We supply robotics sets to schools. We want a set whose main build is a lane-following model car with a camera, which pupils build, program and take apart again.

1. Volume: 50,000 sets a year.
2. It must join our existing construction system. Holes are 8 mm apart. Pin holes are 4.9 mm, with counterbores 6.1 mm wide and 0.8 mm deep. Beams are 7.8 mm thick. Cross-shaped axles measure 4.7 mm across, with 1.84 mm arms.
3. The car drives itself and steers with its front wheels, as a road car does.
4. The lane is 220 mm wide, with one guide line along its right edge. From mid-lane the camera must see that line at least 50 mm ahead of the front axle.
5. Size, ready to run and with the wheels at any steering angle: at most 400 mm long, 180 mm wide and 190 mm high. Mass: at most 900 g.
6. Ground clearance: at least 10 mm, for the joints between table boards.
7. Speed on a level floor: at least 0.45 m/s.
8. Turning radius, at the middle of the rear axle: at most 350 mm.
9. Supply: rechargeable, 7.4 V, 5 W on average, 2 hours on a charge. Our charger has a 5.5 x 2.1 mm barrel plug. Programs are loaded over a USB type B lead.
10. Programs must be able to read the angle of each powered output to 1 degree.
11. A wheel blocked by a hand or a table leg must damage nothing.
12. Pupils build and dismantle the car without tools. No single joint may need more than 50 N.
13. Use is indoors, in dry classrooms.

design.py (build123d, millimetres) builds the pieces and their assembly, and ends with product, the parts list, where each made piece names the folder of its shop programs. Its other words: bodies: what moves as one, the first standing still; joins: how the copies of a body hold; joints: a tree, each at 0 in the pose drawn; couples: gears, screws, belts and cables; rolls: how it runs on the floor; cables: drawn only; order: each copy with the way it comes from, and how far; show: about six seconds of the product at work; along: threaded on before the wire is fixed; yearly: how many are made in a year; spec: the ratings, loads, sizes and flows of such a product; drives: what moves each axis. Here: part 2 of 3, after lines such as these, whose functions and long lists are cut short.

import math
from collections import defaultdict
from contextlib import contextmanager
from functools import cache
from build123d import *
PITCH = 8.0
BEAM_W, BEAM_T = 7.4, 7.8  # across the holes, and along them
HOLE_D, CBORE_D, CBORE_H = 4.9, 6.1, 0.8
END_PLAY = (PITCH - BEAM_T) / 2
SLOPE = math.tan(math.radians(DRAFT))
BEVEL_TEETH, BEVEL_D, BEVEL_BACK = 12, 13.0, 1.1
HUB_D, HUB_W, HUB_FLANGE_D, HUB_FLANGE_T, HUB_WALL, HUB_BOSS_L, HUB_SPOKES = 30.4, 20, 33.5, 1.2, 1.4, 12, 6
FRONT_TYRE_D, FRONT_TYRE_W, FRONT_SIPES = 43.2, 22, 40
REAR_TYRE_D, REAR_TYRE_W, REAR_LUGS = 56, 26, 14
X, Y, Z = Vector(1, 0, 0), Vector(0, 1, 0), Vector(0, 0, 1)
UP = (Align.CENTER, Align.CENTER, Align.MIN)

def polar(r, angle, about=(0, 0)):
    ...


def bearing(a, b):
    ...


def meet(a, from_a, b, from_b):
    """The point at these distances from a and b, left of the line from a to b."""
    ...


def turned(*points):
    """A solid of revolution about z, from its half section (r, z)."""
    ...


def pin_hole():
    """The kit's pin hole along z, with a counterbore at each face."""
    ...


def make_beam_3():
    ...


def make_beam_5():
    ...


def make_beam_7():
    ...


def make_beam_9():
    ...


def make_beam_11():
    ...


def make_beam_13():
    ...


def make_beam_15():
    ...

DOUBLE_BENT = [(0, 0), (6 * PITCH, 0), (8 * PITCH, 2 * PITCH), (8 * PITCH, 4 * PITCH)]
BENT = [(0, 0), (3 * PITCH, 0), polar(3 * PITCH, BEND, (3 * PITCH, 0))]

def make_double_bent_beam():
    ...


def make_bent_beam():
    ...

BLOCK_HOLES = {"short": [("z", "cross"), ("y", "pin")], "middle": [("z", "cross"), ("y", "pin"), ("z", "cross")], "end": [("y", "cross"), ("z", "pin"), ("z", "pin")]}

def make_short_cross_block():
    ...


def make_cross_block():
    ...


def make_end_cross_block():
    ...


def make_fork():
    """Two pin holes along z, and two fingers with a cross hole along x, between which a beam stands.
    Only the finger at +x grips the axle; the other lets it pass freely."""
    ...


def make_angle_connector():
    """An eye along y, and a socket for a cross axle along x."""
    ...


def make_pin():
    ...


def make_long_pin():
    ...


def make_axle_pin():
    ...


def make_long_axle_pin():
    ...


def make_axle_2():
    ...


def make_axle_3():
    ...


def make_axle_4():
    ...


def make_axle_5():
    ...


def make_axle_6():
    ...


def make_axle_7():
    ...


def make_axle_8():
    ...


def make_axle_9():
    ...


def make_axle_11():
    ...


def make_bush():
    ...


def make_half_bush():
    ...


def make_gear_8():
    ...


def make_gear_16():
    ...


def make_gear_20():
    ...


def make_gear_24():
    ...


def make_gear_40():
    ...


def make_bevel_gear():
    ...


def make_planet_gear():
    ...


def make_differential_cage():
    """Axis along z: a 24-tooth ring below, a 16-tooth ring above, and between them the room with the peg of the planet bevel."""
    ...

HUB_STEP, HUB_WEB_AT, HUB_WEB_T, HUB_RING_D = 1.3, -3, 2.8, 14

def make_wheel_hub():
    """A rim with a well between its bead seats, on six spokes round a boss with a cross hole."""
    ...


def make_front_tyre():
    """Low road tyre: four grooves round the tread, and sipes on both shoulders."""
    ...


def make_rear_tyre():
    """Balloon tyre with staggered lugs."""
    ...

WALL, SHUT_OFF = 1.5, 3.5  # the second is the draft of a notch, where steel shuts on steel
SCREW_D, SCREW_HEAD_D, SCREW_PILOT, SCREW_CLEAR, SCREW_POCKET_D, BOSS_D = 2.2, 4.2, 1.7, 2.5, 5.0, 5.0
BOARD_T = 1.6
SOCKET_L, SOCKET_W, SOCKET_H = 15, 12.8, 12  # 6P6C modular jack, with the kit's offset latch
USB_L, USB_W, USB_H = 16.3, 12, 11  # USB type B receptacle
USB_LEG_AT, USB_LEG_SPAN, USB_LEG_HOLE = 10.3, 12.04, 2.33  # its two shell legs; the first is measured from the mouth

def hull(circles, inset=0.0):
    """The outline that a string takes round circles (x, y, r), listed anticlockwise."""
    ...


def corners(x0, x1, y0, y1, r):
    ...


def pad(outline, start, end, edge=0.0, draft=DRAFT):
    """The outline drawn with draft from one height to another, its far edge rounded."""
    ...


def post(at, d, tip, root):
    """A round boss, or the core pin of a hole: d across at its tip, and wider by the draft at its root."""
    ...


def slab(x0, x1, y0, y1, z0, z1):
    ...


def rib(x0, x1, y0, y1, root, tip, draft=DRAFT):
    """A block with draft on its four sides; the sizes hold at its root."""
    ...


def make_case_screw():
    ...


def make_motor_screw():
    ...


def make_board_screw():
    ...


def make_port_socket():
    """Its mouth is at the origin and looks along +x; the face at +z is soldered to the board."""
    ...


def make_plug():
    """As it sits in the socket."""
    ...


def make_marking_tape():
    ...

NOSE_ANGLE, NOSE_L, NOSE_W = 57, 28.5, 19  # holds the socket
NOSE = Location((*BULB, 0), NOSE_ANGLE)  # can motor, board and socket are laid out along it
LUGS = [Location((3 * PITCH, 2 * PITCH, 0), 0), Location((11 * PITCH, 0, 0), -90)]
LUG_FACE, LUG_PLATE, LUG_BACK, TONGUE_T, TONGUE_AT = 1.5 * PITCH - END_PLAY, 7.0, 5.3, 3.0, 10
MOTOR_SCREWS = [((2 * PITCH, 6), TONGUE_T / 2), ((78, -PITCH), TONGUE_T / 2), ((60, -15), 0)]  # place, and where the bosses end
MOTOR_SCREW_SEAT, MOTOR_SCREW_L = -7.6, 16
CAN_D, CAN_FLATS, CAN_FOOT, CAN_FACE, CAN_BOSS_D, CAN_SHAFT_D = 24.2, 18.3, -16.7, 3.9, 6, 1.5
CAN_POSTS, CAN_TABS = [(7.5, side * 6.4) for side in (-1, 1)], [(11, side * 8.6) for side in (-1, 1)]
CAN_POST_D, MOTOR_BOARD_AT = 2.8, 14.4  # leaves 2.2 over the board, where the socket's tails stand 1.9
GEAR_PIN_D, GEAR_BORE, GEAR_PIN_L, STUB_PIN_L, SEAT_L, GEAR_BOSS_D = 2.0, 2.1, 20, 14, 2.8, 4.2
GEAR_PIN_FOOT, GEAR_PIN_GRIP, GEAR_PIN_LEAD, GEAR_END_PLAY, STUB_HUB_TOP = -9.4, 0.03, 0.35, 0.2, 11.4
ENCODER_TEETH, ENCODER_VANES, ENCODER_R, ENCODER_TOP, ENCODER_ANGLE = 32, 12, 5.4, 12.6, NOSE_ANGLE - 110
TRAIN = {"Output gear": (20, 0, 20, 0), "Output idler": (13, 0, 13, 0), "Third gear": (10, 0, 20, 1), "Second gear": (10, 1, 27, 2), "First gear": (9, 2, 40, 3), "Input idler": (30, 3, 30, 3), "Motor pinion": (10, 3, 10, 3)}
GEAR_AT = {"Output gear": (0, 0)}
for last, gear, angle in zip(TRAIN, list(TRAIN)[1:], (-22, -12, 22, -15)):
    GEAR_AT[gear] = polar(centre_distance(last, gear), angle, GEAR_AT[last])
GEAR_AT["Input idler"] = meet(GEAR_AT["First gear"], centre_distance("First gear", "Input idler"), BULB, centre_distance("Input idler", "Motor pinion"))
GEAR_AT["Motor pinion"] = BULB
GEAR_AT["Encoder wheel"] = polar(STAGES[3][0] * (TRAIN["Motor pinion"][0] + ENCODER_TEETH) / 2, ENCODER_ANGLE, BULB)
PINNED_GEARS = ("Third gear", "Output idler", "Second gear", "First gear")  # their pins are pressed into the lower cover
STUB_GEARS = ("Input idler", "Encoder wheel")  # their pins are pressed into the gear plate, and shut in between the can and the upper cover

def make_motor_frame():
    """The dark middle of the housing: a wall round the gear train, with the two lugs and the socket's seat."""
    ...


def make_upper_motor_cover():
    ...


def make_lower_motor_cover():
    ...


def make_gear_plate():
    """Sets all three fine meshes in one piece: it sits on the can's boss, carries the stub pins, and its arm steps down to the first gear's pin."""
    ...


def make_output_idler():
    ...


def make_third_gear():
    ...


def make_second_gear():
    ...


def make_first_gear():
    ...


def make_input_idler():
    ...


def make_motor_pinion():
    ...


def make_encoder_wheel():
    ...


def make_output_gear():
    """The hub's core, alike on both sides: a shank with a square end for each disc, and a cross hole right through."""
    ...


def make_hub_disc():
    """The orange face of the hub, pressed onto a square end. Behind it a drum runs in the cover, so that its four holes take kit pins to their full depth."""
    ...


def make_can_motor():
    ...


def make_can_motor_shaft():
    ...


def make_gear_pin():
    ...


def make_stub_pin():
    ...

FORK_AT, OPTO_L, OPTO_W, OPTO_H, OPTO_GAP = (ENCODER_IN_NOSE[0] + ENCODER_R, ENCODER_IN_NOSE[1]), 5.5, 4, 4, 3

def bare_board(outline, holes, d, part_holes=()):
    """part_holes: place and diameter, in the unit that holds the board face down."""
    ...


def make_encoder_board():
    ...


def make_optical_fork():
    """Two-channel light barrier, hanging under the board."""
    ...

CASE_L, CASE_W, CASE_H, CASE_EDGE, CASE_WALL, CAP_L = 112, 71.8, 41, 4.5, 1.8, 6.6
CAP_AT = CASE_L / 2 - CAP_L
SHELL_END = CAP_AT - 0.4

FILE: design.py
SEAM_AT, SKIRT_AT, SKIRT_L, DECK_AT, LID_H = 24, 16, 40, 14.5, 4
WELL_L, WELL_STEP = 82, 1.0
HOLE_ROW = 36
CASE_HOLES = [(side * x * PITCH, HOLE_ROW - z * PITCH) for side in (-1, 1) for x, z in ((4, 0), (3, 0), (2, 0), (2, 1), (2, 2))]
CASE_SCREWS = [(x * 45, y * 31.8) for x in (-1, 1) for y in (-1, 1)]
MAIN_SCREWS = [(x, y * 23) for x in (-3.5, 33) for y in (-1, 1)]
CATCH_W, CATCH_T, CATCH_BARB, CATCH_NOSE, CATCH_ROOM = 12, 1.4, 0.7, 2.2, 1.0  # the lid's two catches; the last is how far one can be pressed in
TAB_T, MAIN_BOARD_AT, MAIN_L, MAIN_W = 3.0, 31.6, 104, 56.6
MAIN_TOP = MAIN_BOARD_AT + BOARD_T
PORTS, PORT_AT, PORT_MOUTH = [(k - 1.5) * 14.4 for k in range(4)], MAIN_BOARD_AT - SOCKET_H / 2, CASE_L / 2 - 0.5
WINDOW_AT, WINDOW_L, WINDOW_W, WINDOW_LIP, DISPLAY_T = -23.5, 27, 41, 2.5, 4.6
DISPLAY_LIFT, DISPLAY_STRIP_AT, DISPLAY_PIN_D, DISPLAY_HOLE_D = 1.5, 20, 0.6, 0.9
DISPLAY_REST_AT = -16  # the second strip lies between the thermal vias of two motor bridges
DISPLAY_PINS = [(WINDOW_AT + 2.54 * (k - 2), DISPLAY_STRIP_AT) for k in range(7)]
USB_AT, MAIN_EAR_L, MAIN_EAR_W = PORTS[3] - 0.6, 14, 0.8  # the board is wider at the front, for the USB socket's outer leg
KEY_FOOT, KEY_TOP, KEY_LIP, KEY_STEM_D = MAIN_TOP + DISPLAY_T + 0.2, CASE_H + 1.2, 0.8, 3.0
KEYS = {"enter": corners(-5, 5, -5, 5, 1.5), "exit": corners(-3, 3, -5, 5, 1.5), "arrow": [(-3.8, -2, 1.2), (3.8, -2, 1.2), (0, 4.4, 1.2)]}
KEY_PLACES = [("enter", (7, 0), 0), ("exit", (19, 0), 0), ("arrow", (7, 12), 0), ("arrow", (7, -12), 180)]
PACK_L, PACK_W, PACK_T = 78, 65, 10.4  # 2.6 under the deck: its cells can swell by a quarter
PAD_L, PAD_W, PAD_FREE, PAD_AT = 60, 6, 4, 27  # two foam strips along the pack's edges
PACK_TAIL, PACK_LEAD = -10, (28, -12)  # the x at which its leads leave it, and where they plug in
JACK_AT = (-18.5, 8)  # y and z of the pack's charging jack
CEILING = CASE_H - CASE_WALL


def case_section(inset, bottom):
    return hull(corners(-CASE_W / 2, CASE_W / 2, bottom, CASE_H, CASE_EDGE), inset)


def window_outline(more=0.0):
    return hull(corners(WINDOW_AT - WINDOW_L / 2, WINDOW_AT + WINDOW_L / 2, -WINDOW_W / 2, WINDOW_W / 2, 1), -more)


def skirt(more=0.0):
    """The white side's tongue that reaches down round the lowest pin holes, right across the case."""
    with BuildPart() as solid:
        extrude(Plane.XZ * hull([(-SKIRT_L / 2 + 3, SKIRT_AT + 3, 3), (SKIRT_L / 2 - 3, SKIRT_AT + 3, 3), (SKIRT_L / 2 - 2.7, CASE_H, 3), (-SKIRT_L / 2 + 2.7, CASE_H, 3)], -more), amount=CASE_W, both=True)
    return solid.part


def top_room():
    inner = CASE_W / 2 - CASE_WALL + 0.2
    return pad(hull(corners(-CASE_L, CASE_L, -inner, inner, 4)), 0, CEILING, CASE_EDGE - CASE_WALL)


def flank_holes(side):
    hole = turned((0, -PITCH), (HOLE_D / 2 - 0.01, -PITCH), (HOLE_D / 2 + 0.07, -CBORE_H), (CBORE_D / 2, -CBORE_H), (CBORE_D / 2, 1), (0, 1))
    return [Plane((x, side * CASE_W / 2, z), X, side * Y) * hole for x, z in CASE_HOLES]


def make_controller_top():
    inner, boss_face = CASE_W / 2 - CASE_WALL, CASE_W / 2 - LUG_PLATE
    with BuildPart() as part:
        extrude(Plane.YZ * case_section(0, 0), amount=SHELL_END, both=True)
        with BuildPart(mode=Mode.INTERSECT):
            add(rib(-SHELL_END, SHELL_END, -CASE_W, CASE_W, SEAM_AT, CASE_H + 1))
            add(skirt())
        add(top_room(), mode=Mode.SUBTRACT)
        for y in (-1, 1):
            for x in (-1, 1):
                add(rib(x * (2 * PITCH - 3.8), x * (4 * PITCH + 3.8), y * boss_face, y * (inner + 0.4), CEILING + 0.1, HOLE_ROW - 3.7))
                add(rib(x * (2 * PITCH - 3.9), x * (2 * PITCH + 3.7), y * boss_face, y * (inner + 0.5), CEILING + 0.1, SKIRT_AT + 0.4))
            add(flank_holes(y), mode=Mode.SUBTRACT)
        for at, face, depth in [(at, DECK_AT + WALL + TAB_T, 6) for at in CASE_SCREWS] + [(at, MAIN_TOP, 5.8) for at in MAIN_SCREWS]:
            add(post(at, BOSS_D - 0.4, face, CEILING + 0.1))
            add(post(at, SCREW_PILOT - 0.05, face + depth, face), mode=Mode.SUBTRACT)
        add(pad(window_outline(0.15), CEILING, CASE_H), mode=Mode.SUBTRACT)
        for kind, at, angle in KEY_PLACES:
            add(Location((*at, 0), angle) * pad(hull(KEYS[kind], -0.2), CEILING, CASE_H), mode=Mode.SUBTRACT)
    return part.part


def well(inset, start, end, edge=0.0):
    """The battery box or its lid; the middle stands a step proud of the ends."""
    with BuildPart() as solid:
        add(pad(hull(corners(-WELL_L / 2, WELL_L / 2, WELL_STEP - CASE_W / 2, CASE_W / 2 - WELL_STEP, 4), inset), start, end, edge))
        if not inset:
            add(pad(hull(corners(-SKIRT_L / 2, SKIRT_L / 2, -CASE_W / 2, CASE_W / 2, 2)), start, end + math.copysign(0.2, start - end) * bool(edge), edge))
    return solid.part


def make_controller_base():
    deck_top = DECK_AT + WALL
    with BuildPart() as part:
        add(rib(-SHELL_END, SHELL_END, -CASE_W / 2, CASE_W / 2, DECK_AT, SEAM_AT))
        add(rib(-CASE_L, CASE_L, WALL - CASE_W / 2 + 0.1, CASE_W / 2 - WALL - 0.1, SEAM_AT, deck_top), mode=Mode.SUBTRACT)
        add(skirt(0.1) & slab(-CASE_L, CASE_L, -CASE_W, CASE_W, deck_top, CASE_H), mode=Mode.SUBTRACT)
        add(well(0, DECK_AT, LID_H))
        add(pad(hull(corners(-WELL_L / 2, WELL_L / 2, WELL_STEP - CASE_W / 2, CASE_W / 2 - WELL_STEP, 4), WALL + 0.1), LID_H, DECK_AT), mode=Mode.SUBTRACT)
        add(rib(WELL_L / 2 - 2 * WALL, WELL_L / 2 + 1, JACK_AT[0] - 4.4, JACK_AT[0] + 4.4, LID_H, JACK_AT[1] + 4.2, SHUT_OFF), mode=Mode.SUBTRACT)
        for end in (-1, 1):  # each catch of the lid stands in a notch of the end wall, and hooks over the deck
            add(rib(end * (WELL_L / 2 - 2 * WALL), end * (WELL_L / 2 + 1), -CATCH_W / 2 - 1, CATCH_W / 2 + 1, LID_H, DECK_AT, SHUT_OFF), mode=Mode.SUBTRACT)
            add(slab(end * (WELL_L / 2 - CATCH_T - CATCH_ROOM), end * (WELL_L / 2 + 0.1), -CATCH_W / 2 - 0.3, CATCH_W / 2 + 0.3, DECK_AT, deck_top), mode=Mode.SUBTRACT)
        with Locations(*[(*at, DECK_AT) for at in CASE_SCREWS]):
            Cylinder(SCREW_CLEAR / 2, WALL, align=UP, mode=Mode.SUBTRACT)
        with BuildSketch(Plane.XY.offset(DECK_AT)):
            with Locations(((PACK_TAIL + PACK_LEAD[0]) / 2 + 1, PACK_LEAD[1])):  # for the pack's leads, and for fingers at their plug
                RectangleRounded(PACK_LEAD[0] - PACK_TAIL + 8, 16, 2)
            with Locations((SHELL_END - 4, 18)):  # sound outlet
                with GridLocations(0, 4, 1, 5):
                    SlotOverall(5, 1.6)
        extrude(amount=WALL, mode=Mode.SUBTRACT)
    return part.part


def make_battery_lid():
    """A finger presses the rear catch in; the lid swings down, which frees the front catch, and slides out to the rear with the pack."""
    face, hook = WELL_L / 2, DECK_AT + WALL
    lean, top = (hook - LID_H) * SLOPE, hook + CATCH_NOSE
    with BuildPart() as part:
        add(well(0, LID_H, 0, 1.2))
        add(well(WALL, LID_H, WALL), mode=Mode.SUBTRACT)
        with BuildSketch(Plane.XZ):
            Polygon((face - WALL, LID_H), (face - lean, LID_H), (face, hook), (face + 0.1 + CATCH_BARB, hook), (face + 0.1 + CATCH_BARB, hook + 0.4), (face - 0.2, top), (face - CATCH_T + 0.1, top), align=None)
            mirror(about=Plane.YZ)
        catches = extrude(amount=CATCH_W, both=True, mode=Mode.PRIVATE)
        add(catches & rib(-CASE_L, CASE_L, -CATCH_W / 2, CATCH_W / 2, LID_H, top, SHUT_OFF))
    return part.part


def make_pack_pad():
    """As it sits, pressed between pack and deck."""
    with BuildPart() as part:
        Box(PAD_L, PAD_W, DECK_AT - WALL - PACK_T, align=UP)
    return part.part


def make_end_cap():
    """Its rim lies on z = 0 and its face at +z; x runs across the case and y up. The case screws pass through its two tabs."""
    tab_hole, tab_foot = CAP_AT - CASE_SCREWS[-1][0], DECK_AT + WALL
    with BuildPart() as part:
        add(pad(case_section(0, DECK_AT), 0, CAP_L, 1.6))
        add(pad(case_section(WALL, DECK_AT), 0, CAP_L - WALL), mode=Mode.SUBTRACT)
        for side in (-1, 1):
            at = side * CASE_SCREWS[-1][1]
            add(rib(at - side * 3.2, at + side * 2.3, tab_foot, tab_foot + TAB_T + 0.08, CAP_L - 1, -tab_hole - 3))
            with Locations((at, tab_foot + TAB_T / 2, -tab_hole)):
                Cylinder(SCREW_CLEAR / 2, 2 * TAB_T, rotation=(90, 0, 0), mode=Mode.SUBTRACT)
        with BuildSketch(Plane.XY.offset(CAP_L - WALL)):
            with Locations(*[(y, PORT_AT) for y in PORTS]):
                Rectangle(SOCKET_W + 0.6, SOCKET_H + 0.6)
        extrude(amount=WALL, mode=Mode.SUBTRACT)
    return part.part


def make_window():
    with BuildPart() as part:
        add(pad(window_outline(WINDOW_LIP), KEY_FOOT, CEILING))
        add(pad(window_outline(), CEILING, CASE_H - 0.1))
    return part.part


def key(kind):
    """A button with a lip under the case's top, hollow over the stem of its rubber dome."""
    with BuildPart() as part:
        add(pad(hull(KEYS[kind], -KEY_LIP), KEY_FOOT, CEILING))
        add(pad(hull(KEYS[kind]), CEILING, KEY_TOP, 0.5))
        add(pad(hull(KEYS[kind], 1.0), KEY_FOOT, KEY_TOP - WALL), mode=Mode.SUBTRACT)
    return part.part


def make_enter_button():
    return key("enter")


def make_exit_button():
    return key("exit")


def make_arrow_button():
    return key("arrow")


MAT_T, KEY_TRAVEL, KEY_PRELOAD, DOME_D, PILL_D, PILL_T = 1.0, 0.8, 0.2, 8.4, 2.8, 0.4


def make_key_mat():
    """Four domes with 0.8 walls, which close at about 3 N. Their stems press the buttons up against the case, and carry carbon pills below."""
    stem, r, head, foot = KEY_STEM_D / 2, DOME_D / 2, KEY_TOP - WALL + KEY_PRELOAD, MAIN_TOP + KEY_TRAVEL + PILL_T
    with BuildPart() as part:
        add(pad(hull(corners(1, 25, -18, 18, 3)), MAIN_TOP, MAIN_TOP + MAT_T))
        with Locations(*[at for _, at, _ in KEY_PLACES]):
            add(turned((0, MAIN_TOP + MAT_T), (r, MAIN_TOP + MAT_T), (stem + 0.5, MAIN_TOP + 3.2), (stem, MAIN_TOP + 3.2), (stem - 0.1, head), (0, head)))
            add(turned((0, MAIN_TOP), (r - 0.5, MAIN_TOP), (r - 1.15, MAIN_TOP + MAT_T), (stem + 0.2, MAIN_TOP + 2.35), (stem, MAIN_TOP + 2.35), (PILL_D / 2, foot), (0, foot)), mode=Mode.SUBTRACT)
    return part.part


def make_carbon_pill():
    with BuildPart() as part:
        Cylinder(PILL_D / 2, PILL_T, align=UP)
    return part.part


MAIN_EDGE = [(MAIN_L / 2, MAIN_W / 2), (MAIN_EAR_L - MAIN_L / 2, MAIN_W / 2), (MAIN_EAR_L - MAIN_L / 2 - 2, MAIN_W / 2 + MAIN_EAR_W), (-MAIN_L / 2, MAIN_W / 2 + MAIN_EAR_W)]
MAIN_BOARD = MAIN_EDGE + [(x, -y) for x, y in MAIN_EDGE[::-1]]


def make_main_board():
    legs = [((USB_LEG_AT - PORT_MOUTH, USB_AT + side * USB_LEG_SPAN / 2), USB_LEG_HOLE) for side in (-1, 1)]
    return bare_board(MAIN_BOARD, MAIN_SCREWS, SCREW_CLEAR, legs + [(at, DISPLAY_HOLE_D) for at in DISPLAY_PINS])


def make_display():
    """The glass stands on two adhesive strips. Seven pins pass through one strip and the board, and are soldered from the other side."""
    with BuildPart() as part:
        with Locations((0, 0, DISPLAY_LIFT)):
            Box(WINDOW_L + 2 * WINDOW_LIP, WINDOW_W + 2 * WINDOW_LIP, DISPLAY_T - DISPLAY_LIFT, align=UP)
        with Locations((0, DISPLAY_STRIP_AT), (0, DISPLAY_REST_AT)):
            Box(WINDOW_L, 2.6, DISPLAY_LIFT, align=UP)
        with Locations(*[(x - WINDOW_AT, y, -BOARD_T - 1.2) for x, y in DISPLAY_PINS]):
            Cylinder(DISPLAY_PIN_D / 2, BOARD_T + 1.2, align=UP)
    return part.part


def make_usb_socket():
    """USB type B receptacle; its mouth is at the origin and looks along +x."""
    with BuildPart() as part:
        add(slab(-USB_L, 0, -USB_W / 2, USB_W / 2, SOCKET_H / 2 - USB_H, SOCKET_H / 2))
        with BuildSketch(Plane.YZ):
            Polygon((-4.2, 4.4), (-4.2, -1.9), (-2.7, -3.4), (2.7, -3.4), (4.2, -1.9), (4.2, 4.4), align=None)
            with Locations((0, 0.6)):
                Rectangle(5.6, 3.2, mode=Mode.SUBTRACT)
        extrude(amount=-8.5, mode=Mode.SUBTRACT)
    return part.part


def make_battery_pack():
    """Two cells in a sleeve, and at the rear the charger's jack for a 5.5 x 2.1 barrel plug."""
    y, z = JACK_AT[0], JACK_AT[1] - WALL
    with BuildPart() as part:
        Box(PACK_L, PACK_W, PACK_T, align=UP)
        fillet(part.edges().filter_by(Axis.Z), 3)
        with BuildSketch(Plane.YZ.offset(PACK_L / 2)):
            with Locations((y, z)):
                Circle(3)
                Circle(1, mode=Mode.SUBTRACT)
        extrude(amount=-8.5, mode=Mode.SUBTRACT)
    return part.part


BATTERY_PLUG_H = 9.8


def make_battery_plug():
    """JST XH header with its plug, hanging under the board."""
    with BuildPart() as part:
        add(slab(-2.9, 2.9, -3.7, 3.7, -7, 0))
        add(slab(-2.1, 2.1, -3.3, 3.3, -BATTERY_PLUG_H, -7))
    return part.part


# ---------------------------------------------------------------- camera: origin on the boom's tip, x down the bracket, the lens looks along -z
CAM_FRONT, CAM_REAR, CAM_W, CAM_HOOD_END, CAM_HOOD_H = -32, 24, 40, -6, 1.5
CAM_BACK, CAM_RIM = -PITCH / 2 - END_PLAY, END_PLAY - 1.5 * PITCH
CAM_PINS = [(x * PITCH, y * 2 * PITCH) for x in (1, 2) for y in (-1, 1)]
CAM_SCREWS = [(x, side * 15.5) for x in (-27.5, 1.5) for side in (-1, 1)]
CAM_BOARD = [(CAM_FRONT + 0.5, 0.5 - CAM_W / 2), (CAM_REAR - 1, 0.5 - CAM_W / 2), (CAM_REAR - 1, CAM_W / 2 - 0.5), (CAM_FRONT + 0.5, CAM_W / 2 - 0.5)]
LENS_AT, LENS_D, LENS_THREAD, LENS_OUT, HOLDER_W, HOLDER_H, HOLDER_EARS = -19, 15.5, 12, 21, 17, 12, 22  # M12 x 0.5 board lens
LOCK_RING_D, LOCK_RING_T = 14, 2  # locks the focus
HOLDER_SCREWS = [(LENS_AT, side * HOLDER_EARS / 2) for side in (-1, 1)]
LENS_NECK = HOLDER_H + LOCK_RING_T + 0.4
CAM_PORT = (CAM_REAR - 1, -12.5)


def camera_body(inset=0.0):
    with BuildPart() as body:
        add(pad(hull(corners(CAM_FRONT, CAM_REAR, -CAM_W / 2, CAM_W / 2, 3), inset), CAM_RIM, CAM_BACK - inset, 0 if inset else 0.6))
        add(pad(hull(corners(CAM_FRONT + 0.8, CAM_HOOD_END, 0.8 - CAM_W / 2, CAM_W / 2 - 0.8, 3), inset), CAM_RIM + 1, CAM_BACK + CAM_HOOD_H - inset, 0 if inset else 1))
    return body.part


def make_camera_housing():
    with BuildPart() as part:
        add(camera_body())
        add(camera_body(WALL), mode=Mode.SUBTRACT)
        for y in (-2 * PITCH, 2 * PITCH):
            add(pad(hull([(PITCH, y, BEAM_T / 2), (2 * PITCH, y, BEAM_T / 2)]), CAM_BACK - 1, CAM_RIM))
        with Locations(*[(*at, -PITCH) for at in CAM_PINS]):
            add(pin_hole(), mode=Mode.SUBTRACT)
        for at in CAM_SCREWS:
            add(post(at, BOSS_D + 1.4, CAM_RIM, CAM_BACK + (0.2 if at[0] < CAM_HOOD_END else -0.5)))
            add(post(at, SCREW_PILOT - 0.05, CAM_RIM + 6, CAM_RIM), mode=Mode.SUBTRACT)
    return part.part


def make_camera_board():
    return bare_board(CAM_BOARD, CAM_SCREWS + HOLDER_SCREWS, SCREW_CLEAR)


def make_lens_holder():
    """Stands on the board at z = 0, over the image sensor."""
    with BuildPart() as part:
        with BuildSketch():
            Rectangle(HOLDER_W, HOLDER_W)
            SlotCenterToCenter(HOLDER_EARS, BOSS_D, rotation=90)
        extrude(amount=6)
        Cylinder(LENS_THREAD / 2 + 1.2, HOLDER_H, align=UP)
        Cylinder(LENS_THREAD / 2, HOLDER_H, align=UP, mode=Mode.SUBTRACT)
        Box(HOLDER_W - 3, HOLDER_W - 3, 3, align=UP, mode=Mode.SUBTRACT)
        with GridLocations(0, HOLDER_EARS, 1, 2):
            Cylinder(SCREW_PILOT / 2, 6, align=UP, mode=Mode.SUBTRACT)
    return part.part


def make_lens():
    thread, r = LENS_THREAD / 2, LENS_D / 2
    return turned((0, 6), (thread, 6), (thread, LENS_NECK), (r - 0.7, LENS_NECK), (r - 0.7, LENS_OUT - 4), (r, LENS_OUT - 4), (r, LENS_OUT - 0.5), (r - 0.5, LENS_OUT), (r - 2, LENS_OUT), (2.5, LENS_OUT - 2), (0, LENS_OUT - 1.4))


def make_lock_ring():
    with BuildPart() as part:
        Cylinder(LOCK_RING_D / 2, LOCK_RING_T, align=UP)
        Cylinder(LENS_THREAD / 2, LOCK_RING_T, align=UP, mode=Mode.SUBTRACT)
    return part.part


# ---------------------------------------------------------------- the list of pieces
DARK, BLACK, LIGHT, WHITE = "#55585a plastic", "#1b1c1e plastic", "#b9bcbb plastic", "#f2f1ec plastic"
BLUE, RED, YELLOW, ORANGE, MID = "#1a49b8 plastic", "#a51d1a plastic", "#e4cc66 plastic", "#f2661c plastic", "#7a7a74 plastic"
POM = "acetal (POM)"
PIECES, SHAPES = {}, {}
HOLES, SHAFTS = {}, {}  # of each shape: holes as (place, axis, kind), and stretches of pin or axle as (from, to, kind)


def made(name, make, material, finish):
    SHAPES[name] = make
    PIECES[name] = {"folder": make.__name__.removeprefix("make_"), "material": material, "finish": finish}


def bought(name, make, what, **more):
    SHAPES[name] = make
    PIECES[name] = {"bought": what, **more}


def holes_along(corners, cross_ends=False):
    places = [corners[0]]
    for a, b in zip(corners, corners[1:]):
        count = math.dist(a, b) / PITCH
        places += [polar(PITCH * k, bearing(a, b), a) for k in range(1, round(count) + 1)] if abs(count - round(count)) < 0.01 else [b]
    return [((*p, 0), Z, "cross" if cross_ends and k in (0, len(places) - 1) else "pin") for k, p in enumerate(places)]


for count, make in {3: make_beam_3, 5: make_beam_5, 7: make_beam_7, 9: make_beam_9, 11: make_beam_11, 13: make_beam_13, 15: make_beam_15}.items():
    made(f"Beam {count}", make, "ABS", DARK)
    HOLES[make] = holes_along([(0, 0), ((count - 1) * PITCH, 0)])
made("Black beam 3", make_beam_3, "ABS", BLACK)
made("Black beam 5", make_beam_5, "ABS", BLACK)
made("Double bent beam", make_double_bent_beam, "ABS", DARK)
made("Bent beam", make_bent_beam, "ABS", DARK)
made("Cross block", make_cross_block, "ABS", BLACK)
made("Grey cross block", make_cross_block, "ABS", MID)
made("Short cross block", make_short_cross_block, "ABS", BLACK)
made("End cross block", make_end_cross_block, "ABS", DARK)
made("Fork", make_fork, "ABS", DARK)
made("Angle connector", make_angle_connector, "ABS", BLACK)
HOLES |= {make_double_bent_beam: holes_along(DOUBLE_BENT, True), make_bent_beam: holes_along(BENT, True)}
for make, kind in ((make_cross_block, "middle"), (make_short_cross_block, "short"), (make_end_cross_block, "end")):
    HOLES[make] = [((k * PITCH, 0, 0), Z if way == "z" else Y, what) for k, (way, what) in enumerate(BLOCK_HOLES[kind])]
HOLES[make_fork] = [((-PITCH / 2, 0, 0), Z, "pin"), ((PITCH / 2, 0, 0), Z, "pin"), ((PITCH * 0.75, PITCH, 0), X, "cross")]
HOLES[make_angle_connector] = [((0, 0, 0), Y, "pin"), ((PITCH, 0, 0), X, "cross")]

made("Pin", make_pin, POM, BLACK)
made("Blue pin", make_pin, POM, BLUE)
made("Long pin", make_long_pin, POM, BLACK)
made("Blue long pin", make_long_pin, POM, BLUE)
made("Axle pin", make_axle_pin, POM, BLUE)
made("Red axle pin", make_axle_pin, POM, RED)
made("Long axle pin", make_long_axle_pin, POM, BLUE)
SHAFTS[make_pin] = [(-PITCH, PITCH, "lip")]
SHAFTS[make_long_pin] = [(-2 * PITCH, -PITCH, "lip"), (-PITCH, 0, "ribs"), (0, PITCH, "lip")]
SHAFTS[make_axle_pin] = [(-PITCH, 0, "lip"), (0, PITCH, "axle")]
SHAFTS[make_long_axle_pin] = [(-2 * PITCH, -PITCH, "lip"), (-PITCH, 0, "ribs"), (0, PITCH, "axle")]
for count, make in {2: make_axle_2, 3: make_axle_3, 4: make_axle_4, 5: make_axle_5, 6: make_axle_6, 7: make_axle_7, 8: make_axle_8, 9: make_axle_9, 11: make_axle_11}.items():
    made(f"Axle {count}", make, POM, LIGHT if count in (3, 5, 11) else BLACK)
    SHAFTS[make] = [(0, count * PITCH, "axle")]

for name, finish in (("Bush", LIGHT), ("Black bush", BLACK), ("Blue bush", BLUE)):
    made(name, make_bush, "ABS", finish)
for name, finish in (("Half bush", LIGHT), ("Yellow half bush", YELLOW)):
    made(name, make_half_bush, "ABS", finish)
made("Gear 8", make_gear_8, POM, DARK)
made("Gear 16", make_gear_16, POM, LIGHT)
made("Gear 20", make_gear_20, POM, BLACK)
made("Gear 24", make_gear_24, "PA6", "#d3d5d2 plastic")
made("Dark gear 24", make_gear_24, "PA6", DARK)
made("Gear 40", make_gear_40, POM, "#d3d5d2 plastic")
made("Bevel gear", make_bevel_gear, POM, "#d8c79a plastic")
made("Planet gear", make_planet_gear, POM, "#d8c79a plastic")
made("Differential cage", make_differential_cage, "PA6", DARK)
made("Wheel hub", make_wheel_hub, "ABS", "#cfd1cd plastic")
made("Front tyre", make_front_tyre, "TPE", "black rubber")
made("Rear tyre", make_rear_tyre, "TPE", "black rubber")
for make in (make_bush, make_half_bush, make_gear_8, make_gear_16, make_gear_20, make_gear_24, make_gear_40, make_output_gear):
    HOLES[make] = [((0, 0, 0), Z, "cross")]
HOLES |= {make_wheel_hub: [((0, 0, HUB_WEB_AT), Z, "cross")], make_bevel_gear: [((0, 0, 0.75 * PITCH), Z, "cross")]}

made("Upper motor cover", make_upper_motor_cover, "ABS", WHITE)
made("Lower motor cover", make_lower_motor_cover, "ABS", "#dcd9d0 plastic")
made("Motor frame", make_motor_frame, "ABS", DARK)
made("Gear plate", make_gear_plate, POM, BLACK)
made("Hub disc", make_hub_disc, POM, ORANGE)
made("Output gear", make_output_gear, POM, ORANGE)
for name, make, material in (("Output idler", make_output_idler, "PA6"), ("Third gear", make_third_gear, POM), ("Second gear", make_second_gear, "PA6"), ("First gear", make_first_gear, POM), ("Input idler", make_input_idler, "PA6"), ("Motor pinion", make_motor_pinion, POM)):
    made(name, make, material, WHITE)
made("Encoder wheel", make_encoder_wheel, "PA6", BLACK)
made("Encoder board", make_encoder_board, "FR4", "green")
made("Controller top", make_controller_top, "ABS", WHITE)
made("Controller base", make_controller_base, "ABS", DARK)
made("Battery lid", make_battery_lid, "ABS", LIGHT)
made("End cap", make_end_cap, "ABS", MID)
made("Window", make_window, "acrylic", "clear")
made("Enter button", make_enter_button, "ABS", "#f5a623 plastic")
made("Exit button", make_exit_button, "ABS", DARK)
made("Arrow button", make_arrow_button, "ABS", LIGHT)
made("Key mat", make_key_mat, "silicone", "grey rubber")
made("Main board", make_main_board, "FR4", "green")
made("Camera housing", make_camera_housing, "ABS", BLACK)
made("Camera board", make_camera_board, "FR4", "black")
HOLES[make_motor_frame] = [(tuple((lug * Pos(k * PITCH, 0, side * PITCH)).position), Z, "pin") for lug in LUGS for k in (-1, 0, 1) for side in (-1, 1)]
HOLES[make_controller_top] = [((x, side * 4 * PITCH, z), Y, "pin") for x, z in CASE_HOLES for side in (-1, 1)]
HOLES[make_camera_housing] = [((*at, -PITCH), Z, "pin") for at in CAM_PINS]

CAN_MOTOR = "brushed DC can motor 9 V 8200 rpm, 5.5 mN m rated, 20 mN m and 2 A stalled, with flatted shaft and suppression capacitor"
bought("Can motor", make_can_motor, CAN_MOTOR, material="steel", finish="zinc steel", grams=42)
bought("Can motor shaft", make_can_motor_shaft, CAN_MOTOR, material="steel", finish="steel", grams=0.35)
bought("Gear pin", make_gear_pin, f"ISO2338 2x{GEAR_PIN_L}")
bought("Stub pin", make_stub_pin, f"ISO2338 2x{STUB_PIN_L}")
bought("Case screw", make_case_screw, "TAPPING 2.2x9.5")
bought("Motor screw", make_motor_screw, f"TAPPING 2.2x{MOTOR_SCREW_L}")
bought("Board screw", make_board_screw, "TAPPING 2.2x6.5")
bought("Encoder fork", make_optical_fork, "two-channel optical encoder fork TCUT1300, 5 V", material="plastic", finish=BLACK, grams=0.2)
bought("Port socket", make_port_socket, "6P6C modular socket with offset latch, 1.5 A a contact", material="plastic", finish=BLACK, grams=2.2)
bought("Camera socket", make_port_socket, "shielded 6P6C modular socket with offset latch", material="plastic", finish="#bfb0a4 plastic", grams=3)
# A lead is sold with both plugs crimped on; each plug's grams include half of it
bought("Lead plug", make_plug, "6P6C modular plug with offset latch, crimped on a six-core lead", material="PC", finish="#33363a plastic", grams=5)
for name, finish in (("Red tape", "#8c3a34 plastic"), ("Green tape", "#1f7a62 plastic")):
    bought(name, make_marking_tape, "PVC marking tape, wound round a lead", material="PVC", finish=finish, grams=0.05, flexible=True)
bought("USB socket", make_usb_socket, "USB type B receptacle", material="steel", finish="zinc steel", grams=3)
bought("Carbon pill", make_carbon_pill, "conductive carbon rubber contact pill", material="silicone", finish="black rubber", grams=0.003)
bought("Display", make_display, "reflective LCD module 100 x 64, 3.3 V, SPI, with seven through-hole pins at 2.54", material="glass", finish="#8d9086 plastic", grams=10)
bought("Battery pack", make_battery_pack, "lithium polymer battery 7.4 V 2.1 Ah with protection board, thermistor, charger and jack", material="cell", finish="#c8c8c8 plastic", grams=100)
bought("Pack pad", make_pack_pad, f"self-adhesive soft foam strip {PAD_L} x {PAD_W} x {PAD_FREE}", material="foam", finish="black rubber", grams=0.1)
bought("Battery plug", make_battery_plug, "JST XH 2-pole header with keyed plug, 3 A", material="PA6", finish=WHITE, grams=0.6)
lens_thread = lambda male, start, end: [{"male": male, "d": LENS_THREAD, "pitch": 0.5, "from": [0, 0, start], "to": [0, 0, end]}]
bought("Lens holder", make_lens_holder, "M12 x 0.5 board lens holder, holes 22 apart", material="PC", finish=BLACK, grams=1.8, threads=lens_thread(False, HOLDER_H, 3))
bought("Lens", make_lens, "M12 x 0.5 wide-angle board lens, 2.1 mm", material="glass", finish=BLACK, grams=4, threads=lens_thread(True, LENS_NECK, 6))
bought("Lock ring", make_lock_ring, "M12 x 0.5 lens lock ring", material="aluminium", finish="black paint", grams=0.2, threads=lens_thread(False, LOCK_RING_T, 0))

# ---------------------------------------------------------------- the car: places on the hole lattice, from the floor under the rear axle
AXLE_Z, WHEELBASE, KINGPIN_Y = REAR_TYRE_D / 2, 248, 32
STEER, LOCK = 31, 40
FRONT_X, STEER_MOTOR, DRIVE_MOTOR, LAYSHAFT = -WHEELBASE, (-224, 0, 68), (-40, 0, 36), (-24, AXLE_Z)
BRACE = [(-128, 52), (-96, AXLE_Z)]  # a 3-4-5 diagonal in each side frame
CAGE_Y = -4
REAR_HUB_Y, FRONT_HUB_OUT = 66, 26
CONTROLLER = (-24, 0, 64)
BOOM_FOOT, STRUT_FOOT, BOOM_Y = (-56, 100), (-104, 52), 56
BOOM_ANGLE = bearing(BOOM_FOOT, meet(STRUT_FOOT, 8 * PITCH, BOOM_FOOT, 6 * PITCH))
MAST_LEGS = [(-220, 32, 68), (-180, 32, 60)]
MAST_Y, MAST_Z = MAST_LEGS[0][1] + BENT[2][1], MAST_LEGS[0][2] + BENT[2][0] + PITCH
BOOM_TIP = polar(22 * PITCH, BOOM_ANGLE, BOOM_FOOT)
BRACKET_SLOPE = math.degrees(math.asin((BOOM_TIP[1] - MAST_Z - 3 * PITCH) / (5 * PITCH)))
BRACKET_FOOT = polar(5 * PITCH, -BRACKET_SLOPE, BOOM_TIP)

# The front tyres are the smaller, so the whole car pitches nose down about its rear axle.
STANCE = Pos(0, 0, AXLE_Z) * Rot(0, -math.degrees(math.asin((REAR_TYRE_D - FRONT_TYRE_D) / 2 / WHEELBASE)), 0) * Pos(0, 0, -AXLE_Z)

PLACES, BODY_OF = defaultdict(list), {}
JOINS, JOINTS, COUPLES, CABLES, STEPS = [], [], [], [], [[]]
CAR, FACE_DOWN = Location(), Pos(0, 0, BOARD_T) * Rot(180, 0, 0)


def point(at, frame=CAR):
    return [round(v, 3) for v in (STANCE * frame * Pos(*at)).position]


def way(direction, frame=CAR):
    turn = STANCE * frame
    return [round(v, 5) for v in ((turn * Pos(*direction)).position - turn.position).normalized()]


def put(piece, places, come=Z, travel=10, body="frame", frame=CAR):
    """One step of the building instructions: copies of a piece go to their places, or with no way to come are wound on. Gives their names."""
    names = []
    for place in places if isinstance(places, list) else [places]:
        PLACES[piece].append(STANCE * frame * place)
        names.append(f"{piece}-{len(PLACES[piece])}")
        BODY_OF[names[-1]] = body
    STEPS[-1].append({"put": names} | ({"in_place": "wound"} if come is None else {"from": way(come, frame), "travel": travel}))
    return names if isinstance(places, list) else names[0]


def geared_axle(name, axle_piece, axle_place, gear, gear_place, come, travel):
    """A gear is pushed onto its axle aside, and the two go in until the gear's hub meets the beam. Gives the gear."""
    with group(f"{name} axle", come, travel):
        put(axle_piece, axle_place, come, body=name)
        return put(gear, gear_place, come, 80, name)


def with_last():
    """The last two steps are one: parts of one bought unit."""
    STEPS[-1][-2]["put"] += STEPS[-1].pop()["put"]


@contextmanager
def group(name, come, travel, frame=CAR):
    """What is put inside is built aside, then goes in as one."""
    STEPS.append([])
    yield
    steps = STEPS.pop()
    STEPS[-1] += [{"group": name, "steps": steps}, {"put": [f"@{name}"], "from": way(come, frame), "travel": travel}]


def hinge(name, at, axis, on="frame", frame=CAR, **more):
    JOINTS.append({"name": name, "type": "hinge", "on": on, "moves": name, "at": point(at, frame), "axis": way(axis, frame), **more})


def geared(follows, drive, ratio, follower, driver):
    COUPLES.append({"follows": follows, "drive": drive, "ratio": ratio, "between": [follower, driver]})


def meshing(angle, teeth, at, other_teeth, other_at):
    """The angle at which the other gear's teeth fall between those of a gear that stands at this angle."""
    line = bearing(at, other_at)
    return (line + 180 + 180 / other_teeth - (angle - line) * teeth / other_teeth) % (360 / other_teeth)


def on(x, y, z, axis=Z, along=X):
    """A place whose holes or shaft run along axis."""
    return Plane((x, y, z), along, axis).location


def upright(x, y, z, angle=0):
    return Location((x, y, z), angle)


def across(x, y, z, angle=0, side=1):
    """A place whose shaft points along +y or -y, turned by angle about +y."""
    return on(x, y, z, side * Y, X.rotate(Axis.Y, angle))


# The can's two wires are soldered at both ends with the upper cover laid aside, and lie in loops once it is on
WIRE_LOOPS = [
    [((13.8, -5, -9.6), (0.4, 1, 0.3)), ((14.8, 2.6, -4.4), Z), ((14.2, -3.4, 0.4), (-0.2, -1, 0.1)), ((11.2, -8.6, 6.4), Z)],
    [((6, 13, -9.5), (-1, 0.2, 0.1)), ((-6, 13.5, -3.5), Z), ((5, 13.5, 2.5), (1, -0.1, 0.1)), ((11, 9, 9), Z)],
]


def servo_motor(name, frame, hub_angle, come, travel):
    """Builds a motor whose hub is the body and joint of that name. Gives the can motor's two parts."""
    add_in = lambda piece, places, come=Z, travel=24, body="frame": put(piece, places, come, travel, body, frame)
    angles, copies = {"Output gear": hub_angle}, {}
    mates = [*zip(TRAIN, list(TRAIN)[1:]), ("Motor pinion", "Encoder wheel")]
    teeth = {gear: row[0] for gear, row in TRAIN.items()} | {"Encoder wheel": ENCODER_TEETH}
    for last, gear in mates:
        angles[gear] = meshing(angles[last], TRAIN[last][2], GEAR_AT[last], teeth[gear], GEAR_AT[gear])
    body = {gear: f"{name} {gear.lower()}" for gear in GEAR_AT} | {"Output gear": name, "Motor pinion": f"{name} rotor"}
    place = lambda gear: upright(*GEAR_AT[gear], 0, angles[gear])
    with group(f"{name} motor", come, travel):
        lower = add_in("Lower motor cover", Location())
        pins = add_in("Gear pin", [Pos(*GEAR_AT[gear], GEAR_PIN_FOOT) for gear in PINNED_GEARS])
        add_in("Motor frame", Location())
        with group(f"{name} can", Z, 30, frame):
            can = add_in("Can motor", NOSE, travel=30)
            shaft = add_in("Can motor shaft", place("Motor pinion"), body=body["Motor pinion"])
            with_last()
            copies["Motor pinion"] = add_in("Motor pinion", place("Motor pinion"), body=body["Motor pinion"])
        with group(f"{name} gear plate", Z, 24, frame):
            plate = add_in("Gear plate", Location())
            stubs = add_in("Stub pin", [Pos(*GEAR_AT[gear], CAN_FACE) for gear in STUB_GEARS], -Z)
        for gear in PINNED_GEARS + STUB_GEARS:  # each drops onto an upright pin of the open half, and is turned into mesh there
            copies[gear] = add_in(gear, place(gear), body=body[gear])
        with group(f"{name} motor cover", Z, 30, frame):
            upper = add_in("Upper motor cover", Location())
            with group(f"{name} encoder board", -Z, 24, frame):
                board = add_in("Encoder board", NOSE * Pos(0, 0, MOTOR_BOARD_AT) * FACE_DOWN)
                fork = add_in("Encoder fork", NOSE * Pos(*FORK_AT, MOTOR_BOARD_AT), -Z)
                socket = add_in("Port socket", NOSE * Pos(NOSE_L, 0, MOTOR_BOARD_AT - SOCKET_H / 2), -Z)
        add_in("Motor screw", [on(*at, MOTOR_SCREW_SEAT, -Z) for at, _ in MOTOR_SCREWS], -Z)
        disc = lambda side: add_in("Hub disc", upright(0, 0, side * PITCH, hub_angle) * on(0, 0, 0, side * Z), side * Z, 10, name)
        with group(f"{name} hub", -Z, 24, frame):
            copies["Output gear"] = add_in("Output gear", place("Output gear"), body=name)
            discs = [disc(-1)]
        discs.append(disc(1))
    JOINS.extend([*[[pin, lower, "press"] for pin in pins], *[[part, plate, "press"] for part in (*stubs, pins[-1], can)], *[[disc, copies["Output gear"], "press"] for disc in discs]])
    JOINS.extend([[copies["Motor pinion"], shaft, "press"], [fork, board, "solder"], [socket, board, "solder"], [board, upper, "press"]])
    for last, gear in mates:
        hinge(body[gear], (*GEAR_AT[gear], 0), Z, frame=frame)
        geared(body[gear], body[last], -TRAIN[last][2] / teeth[gear], copies[gear], copies[last])
    for (x, y), loop, finish in zip(CAN_TABS, WIRE_LOOPS, ("black rubber", "red rubber")):
        lead(1.0, finish, [((x, y, CAN_FOOT + 1.5), Z), *loop, ((x, y, MOTOR_BOARD_AT), Z)], frame * NOSE)
    return [can, shaft], socket


def lead(d, finish, stations, frame=CAR):
    CABLES.append({"d": d, "finish": finish, "through": [["frame", point(at, frame), way(heading, frame)] for at, heading in stations]})


def controller(come, travel):
    frame = Pos(*CONTROLLER)
    add_in = lambda piece, places, come=-Z, travel=30: put(piece, places, come, travel, frame=frame)
    port = lambda end, y: on(end * PORT_MOUTH, y, PORT_AT, Z, end * X)
    with group("controller", come, travel):
        top, window = add_in("Controller top", Location()), add_in("Window", Location())
        for kind, at, angle in KEY_PLACES:
            add_in(f"{kind.title()} button", upright(*at, 0, angle))
        with group("keypad", -Z, 30):
            mat = add_in("Key mat", Location())
            pills = add_in("Carbon pill", [Pos(*at, MAIN_TOP + KEY_TRAVEL) for _, at, _ in KEY_PLACES])
        with group("main board", -Z, 30):
            board = add_in("Main board", Pos(0, 0, MAIN_BOARD_AT) * FACE_DOWN)
            sockets = add_in("Port socket", [port(-1, y) for y in PORTS[:3]] + [port(1, y) for y in PORTS])
            others = [add_in("USB socket", port(-1, USB_AT)), add_in("Battery plug", Pos(*PACK_LEAD, MAIN_BOARD_AT)), add_in("Display", Pos(WINDOW_AT, 0, MAIN_TOP), Z)]
        add_in("Board screw", [on(*at, MAIN_BOARD_AT, -Z) for at in MAIN_SCREWS])
        for end in (-1, 1):
            add_in("End cap", on(end * CAP_AT, 0, 0, end * X, end * Y), end * X, 16)
        base = add_in("Controller base", Location())
        add_in("Case screw", [on(*at, DECK_AT, -Z) for at in CASE_SCREWS])
        pads = add_in("Pack pad", [Pos(0, side * PAD_AT, WALL + PACK_T) for side in (-1, 1)])
        add_in("Battery pack", Pos(0, 0, WALL))
        lid = add_in("Battery lid", Location())
    JOINS.extend([[window, top, "glue"], [lid, base, "snap"], *[[strip, base, "glue"] for strip in pads], *[[part, board, "solder"] for part in sockets + others]])
    JOINS.extend([pill, mat, "glue"] for pill in pills)  # vulcanised on in the press
    for y, finish in ((PACK_LEAD[1] - 1.25, "red rubber"), (PACK_LEAD[1] + 1.25, "black rubber")):  # long enough to lift the pack out and unplug it
        slack = [((PACK_TAIL + 7.2, y, 19.3), X), ((10, y, 18), (1, 0, -0.3)), ((PACK_LEAD[0] - 7, y, 15), X)]
        lead(1.5, finish, [((PACK_TAIL, y, WALL + PACK_T), Z), *slack, ((PACK_LEAD[0], y, MAIN_BOARD_AT - BATTERY_PLUG_H), Z)], frame)
    return sockets


def camera(frame):
    add_in = lambda piece, places, come=-Z, travel=20: put(piece, places, come, travel, frame=frame)
    under = CAM_RIM - BOARD_T
    add_in("Camera housing", Location())
    with group("camera board", -Z, 16, frame):
        board = add_in("Camera board", Pos(0, 0, under) * FACE_DOWN)
        socket = add_in("Camera socket", Pos(*CAM_PORT, under - SOCKET_H / 2))
        add_in("Lens holder", on(LENS_AT, 0, under, -Z))
        add_in("Board screw", [Pos(*at, CAM_RIM) for at in HOLDER_SCREWS], Z)
        with group("lens", -Z, 20, frame):
            add_in("Lens", on(LENS_AT, 0, under, -Z))
            add_in("Lock ring", on(LENS_AT, 0, under - HOLDER_H, -Z), Z)
    add_in("Board screw", [on(*at, under, -Z) for at in CAM_SCREWS])
    JOINS.append([socket, board, "solder"])
    return socket


def steering_unit():
    """Beams with upright holes, built from the bottom up: rails, cross beams, gears, motor, upper rails."""
    both = (-1, 1)
    pins = lambda piece, z, places, axis=Z: put(piece, [on(x, y, z, axis) for x, y in places], Z, 20)
    lengthwise = lambda piece, z, starts, travel=20: put(piece, [on(x, y, z) for x, y in starts], Z, travel)
    crosswise = lambda piece, z, starts, travel=20: put(piece, [on(x, y, z, Z, Y) for x, y in starts], Z, travel)
    motor_x = STEER_MOTOR[0]
    idler = meshing(STEER, 24, (FRONT_X, KINGPIN_Y), 40, (FRONT_X, 0))
    hub = meshing(idler, 40, (FRONT_X, 0), 8, (motor_x, 0))

    lengthwise("Beam 15", 36, [(FRONT_X, s * 24) for s in both])
    pins("Pin", 40, [(x, s * 24) for x in (FRONT_X, motor_x, -136) for s in both] + [(-208, -24), (-192, -24)])
    pins("Long pin", 40, [(-168, -24)], -Z)
    crosswise("Beam 9", 44, [(FRONT_X, -32), (-208, -32)])
    crosswise("Beam 7", 44, [(motor_x, -24), (-136, -24)])
    lengthwise("Beam 5", 44, [(-200, -24)])
    for s in both:  # outer rails, from below
        put("Pin", on(-208, s * 32, 40), -Z)
        put("Beam 9" if s > 0 else "Beam 5", on(-208, s * 32, 36), -Z)
    pins("Pin", 40, [(x, s * 32) for x in (-192, -176) for s in both])
    pins("Long pin", 40, [(-200, 32), (-152, 32)], -Z)
    lengthwise("Beam 7", 44, [(-200, s * 32) for s in both])
    put("Axle pin", [on(x, -32, 40, -Z) for x in (-168, -152)], -Z)
    put("Cross block", on(-168, -32, 36), -Z)
    pins("Long pin", 48, [(-200, -24), (-184, -24), (-208, 16), (-208, 24), (-136, -8), (-136, 8)], -Z)
    put("Cross block", [on(x - PITCH, y, 52, Y) for x, y in ((-200, -24), (-168, -24), (-200, 32), (-152, 32))], Z, 20)
    crosswise("Beam 3", 52, [(-208, 8), (-136, -8)])
    lengthwise("Beam 11", 60, [(motor_x, -24)])

    idler_gear = geared_axle("idler", "Axle 4", upright(FRONT_X, 0, 40, idler), "Gear 40", upright(FRONT_X, 0, 52, idler), Z, 12)
    pinion = geared_axle("steering", "Axle 6", upright(motor_x, 0, 40, hub), "Gear 8", upright(motor_x, 0, 52, hub), Z, 18)
    hinge("steering", STEER_MOTOR, Z, range=[-(LOCK + STEER) * STEER_RATIO, (LOCK - STEER) * STEER_RATIO])  # the controller's limits; some 6 degrees past lock a tyre meets its rail
    hinge("idler", (FRONT_X, 0, 52), Z)
    geared("idler", "steering", -8 / 40, idler_gear, pinion)
    for s, hand in HANDS.items():
        kingpin = f"{hand} kingpin"
        gear = geared_axle(kingpin, "Axle 4" if s < 0 else "Axle 6", upright(FRONT_X, s * KINGPIN_Y, 32, STEER), "Gear 24", upright(FRONT_X, s * KINGPIN_Y, 52, STEER), Z, 24)
        put("Angle connector", upright(FRONT_X, s * KINGPIN_Y, AXLE_Z, STEER) * on(0, 0, 0, -X, Z), -Z, 10, kingpin)
        hinge(kingpin, (FRONT_X, s * KINGPIN_Y, 52), Z)
        geared(kingpin, "idler", -40 / 24, gear, idler_gear)
    lengthwise("Beam 7", 60, [(-240, 24)])
    crosswise("Beam 9", 60, [(FRONT_X, -32)], 26)
    put("Bush", upright(FRONT_X, 0, 68, idler), body="idler")
    put("Half bush", upright(FRONT_X, KINGPIN_Y, 66, STEER), Z, 18, "right kingpin")
    motor = servo_motor("steering", Pos(*STEER_MOTOR), hub, Z, 44)

    pins("Blue long pin", 64, [(-216, -24), (-240, 24)], -Z)
    pins("Long pin", 64, [(-208, -24), (-200, 24)], -Z)
    pins("Pin", 64, [(FRONT_X, 24)])
    lengthwise("Beam 5", 68, [(-216, -24)])
    lengthwise("Beam 9", 68, [(FRONT_X, 24)])
    for k, (axle_piece, bush_piece, at) in enumerate([("Axle 3", "Bush", (FRONT_X, -24)), *[("Axle 5", "Black bush", at) for at in TIE_POSTS]], 1):
        with group(f"post {k}", Z, 20):
            put(axle_piece, on(*at, 56))
            put(bush_piece, on(*at, 68), Z, 34)
    pins("Pin", 72, [(-200, -24)])
    pins("Long pin", 72, [(-192, -24), (-184, -24), (-192, 24), (-224, 24), (-216, 24)], -Z)
    lengthwise("Beam 5", 76, [(FRONT_X, -24)])
    lengthwise("Beam 9", 76, [(-208, -24)], 26)
    lengthwise("Beam 7", 76, [(-240, 24)])
    pins("Pin", 80, [(-192, 16)])
    crosswise("Beam 7", 84, [(-192, -24)])
    lengthwise("Fork", 84, [(MAST_LEGS[0][0], 24)])
    put("Dark gear 24", upright(motor_x, 0, 84, hub), body="steering")  # hand wheel, to centre the steering
    pins("Black bush", 84, TIE_POSTS)
    lengthwise("Cross block", 92, TIE_POSTS[:1])
    put("Axle pin", across(-160, -36, 36, side=-1), -Y)
    put("Bush", across(-160, -40, 36), -Y)
    put("Long axle pin", [on(x, -28, 52, Y) for x in (-208, -192, -176, -160)], -Y)
    put("Beam 3", [on(x, -32, 52, Y) for x in (-208, -176)], -Y, 20)
    return motor


def side_frame(s):
    """Beams with holes across the car, in four layers from the outside in. s is -1 on the left and 1 on the right.
    The front rail laps the rear one on three pins, and the brace ties it to the lower rail."""
    inward, left = -s * Y, s < 0
    lying = lambda piece, layer, starts: put(piece, [on(x, s * layer, z, Y) for x, z in starts], inward, 20)
    standing = lambda piece, layer, feet: put(piece, [on(x, s * layer, z, Y, Z) for x, z in feet], inward, 20)
    pins = lambda piece, between, places, axis=inward, ribs=X: put(piece, [on(x, s * between, z, axis, ribs) for x, z in places], inward, 20)
    (head_x, head_z), (foot_x, foot_z) = BRACE
    brace = Vector(foot_x - head_x, 0, foot_z - head_z)

    lying("Beam 15", 48, [(-184, 52)])
    standing("Beam 3", 48, [(-72, AXLE_Z)])
    lying("Beam 9", 48, [(-48, AXLE_Z)])
    pins("Pin", 44, [(-72, 44), (-72, AXLE_Z), (-40, AXLE_Z)] + [(-184, 52)] * left, ribs=Z)
    pins("Axle pin", 44, [(-72, 36)])
    pins("Long pin", 44, [*[(x, 52) for x in (-88, -80, -72)], *[(x, AXLE_Z) for x in (-48, -32, -8, 16)]] + [(-184, 52), (-176, 52)] * (not left), -inward, Z)
    pins("Long pin", 44, BRACE[:1], -inward, brace)
    lying("Beam 11", 40, [(-208, 52)])
    lying("Beam 3", 40, [(-96, 52)])
    lying("Beam 13", 40, [(-128, AXLE_Z)])
    lying("Beam 7", 40, [(-24, AXLE_Z)])
    put("Double bent beam", on(-72, s * 40, 36, Y, Z), inward, 20)
    pins("Pin", 36, [(24, AXLE_Z), (-48, 100)] + [(-200, 52), (-168, 52)] * left)
    pins("Pin", 36, BRACE[1:], ribs=brace)
    put("Beam 7", on(head_x, s * 32, head_z, Y, brace), inward, 20)
    with group(f"{HANDS[s]} tail block", inward, 20):
        lying("Grey cross block", 32, [(-128, AXLE_Z)])
        put("Axle 3", on(-112, s * 44, AXLE_Z, inward), -inward, 20)
    lying("Beam 15", 32, [(-88, 52)])
    lying("Beam 9", 32, [(-48, AXLE_Z)])
    standing("Beam 3", 32, [(24, AXLE_Z)])
    put("Pin", [on(24, s * 36, z, Y) for z in (44, 52)], -inward)
    put("Axle pin", on(24, s * 36, 36, -inward), -inward)
    put("Double bent beam", on(24, s * 40, 36, -Y, Z), -inward)
    pins("Pin", 36, [(0, 100), (8, 100)])
    pins("Axle pin", 36, [(-8, 100)], -inward)
    pins("Blue long pin", 36, [BOOM_FOOT])
    put("Axle 3" if left else "Axle 2", on(-40, s * 28, 100, -inward), inward, 26)
    pins("Pin", 28, [(x, 52) for x in (-64, -48)] + [(x, AXLE_Z) for x in (-16, 8)], ribs=Z)
    pins("Pin", 28, [(DRIVE_MOTOR[0], z) for z in (AXLE_Z, 52)])
    lying("Beam 5", 24, [(-80, 52)])  # carries the drive motor
    standing("Beam 5", 24, [(DRIVE_MOTOR[0], 20)])  # bearing of its axle
    lying("Beam 5", 24, [LAYSHAFT])  # bearing of layshaft and half shaft, right beside their gears
    if left:
        put("Red axle pin", on(-56, s * 36, 52, -inward), -inward)
        put("Pin", [on(x, s * 44, AXLE_Z, Y) for x in (-104, -88)], -inward)
        put("Black beam 3", on(-104, s * 48, AXLE_Z, Y), -inward)
    else:
        put("Fork", on(MAST_LEGS[1][0], s * 32, 52, -Y), inward)
        pins("Axle pin", 36, [(x, 52) for x in (-208, -192, -160, -144)])


def rear_drive():
    """Motor, layshaft and differential go into the right side frame from the left; 20:16 and 24:24 teeth."""
    seen = lambda x, z: (x, -z)  # as from the right, where angles about +y run anticlockwise
    motor_at = (DRIVE_MOTOR[0], DRIVE_MOTOR[2])
    lay = meshing(0, 24, seen(0, AXLE_Z), 24, seen(*LAYSHAFT))
    hub = meshing(lay, 16, seen(*LAYSHAFT), 20, seen(*motor_at))
    spot = lambda at, y, angle=0: across(at[0], y, at[1], angle)
    slide_on = lambda piece, at, y, angle=0, body="frame": put(piece, spot(at, y, angle), -Y, y + 60, body)
    lug_x, lug_z, tail = motor_at[0] - 4 * PITCH, motor_at[1] + 2 * PITCH, (motor_at[0] - 11 * PITCH, motor_at[1] - PITCH)

    with group("tail axle", -Y, 24):  # it also ties the two lower rails together
        put("Axle 11", spot(tail, -44), -Y)
        for y in (24, 16):
            slide_on("Black bush", tail, y)
    lay_in = geared_axle("layshaft", "Axle 9", spot(LAYSHAFT, -36, lay), "Gear 16", spot(LAYSHAFT, 16, lay), -Y, 20)
    motor_gear = geared_axle("drive", "Axle 9", spot(motor_at, -36, hub), "Gear 20", spot(motor_at, 16, hub), -Y, 20)
    with group("drive unit", -Y, 70):
        motor = servo_motor("drive", on(*DRIVE_MOTOR, Y, -X), hub, -Y, 70)
        for s in HANDS:  # two long pins a side hold the motor's lug to the frame
            put("Long pin", [on(lug_x + k * PITCH, s * 12, lug_z, -s * Y, Z) for k in (0, 2)], s * Y)
            put("Beam 3", on(lug_x, s * 16, lug_z, Y), s * Y, 20)
    for y in (-16, -24):
        slide_on("Black bush", tail, y)

    with group("right half shaft", -Y, 60):
        put("Axle 9", across(0, 0, AXLE_Z), -Y, 60, "right half shaft")
        slide_on("Black bush", (0, AXLE_Z), 16, 0, "right half shaft")
    cage = across(0, CAGE_Y, AXLE_Z)
    with group("differential", -Y, 30):
        ring = put("Differential cage", cage, body="rear axle")
        planet = put("Planet gear", cage * Rot(0, 90, 0) * Rot(0, 0, 180 / BEVEL_TEETH), -X, 24, "planet")
        sun = {s: put("Bevel gear", across(0, CAGE_Y, AXLE_Z, side=s), -X, 24, body) for s, body in HALF_SHAFTS.items()}
    lay_out = slide_on("Dark gear 24", LAYSHAFT, -16, lay, "layshaft")
    slide_on("Black bush", motor_at, -16, hub, "drive")

    hinge("drive", DRIVE_MOTOR, Y)
    hinge("layshaft", (LAYSHAFT[0], 0, LAYSHAFT[1]), Y)
    hinge("rear axle", (0, CAGE_Y, AXLE_Z), Y)
    hinge("planet", (0, CAGE_Y, AXLE_Z), X, "rear axle")
    for body in HALF_SHAFTS.values():  # in a bend the floor turns them against the cage, in opposite ways
        hinge(body, (0, CAGE_Y, AXLE_Z), Y, "rear axle")
    geared("layshaft", "drive", -20 / 16, lay_in, motor_gear)
    geared("rear axle", "layshaft", -1, ring, lay_out)
    geared("planet", "left half shaft", 1, planet, sun[-1])
    geared("right half shaft", "planet", -1, sun[1], planet)
    return motor


def wheel(tyre, out, body, frame):
    """A tyre on its hub, pushed onto its axle and kept by a half bush; z of frame points outward."""
    with group(f"{body} hub", Z, 30, frame):
        hub = put("Wheel hub", Pos(0, 0, out), body=body, frame=frame)
        copy = put(tyre, Pos(0, 0, out), Z, 26, body, frame)
    put("Yellow half bush", Pos(0, 0, out - HUB_W / 2 + HUB_BOSS_L + PITCH / 4), Z, 12, body, frame)
    JOINS.append([copy, hub, "press"])  # stretched over the flange onto its seats
    return copy
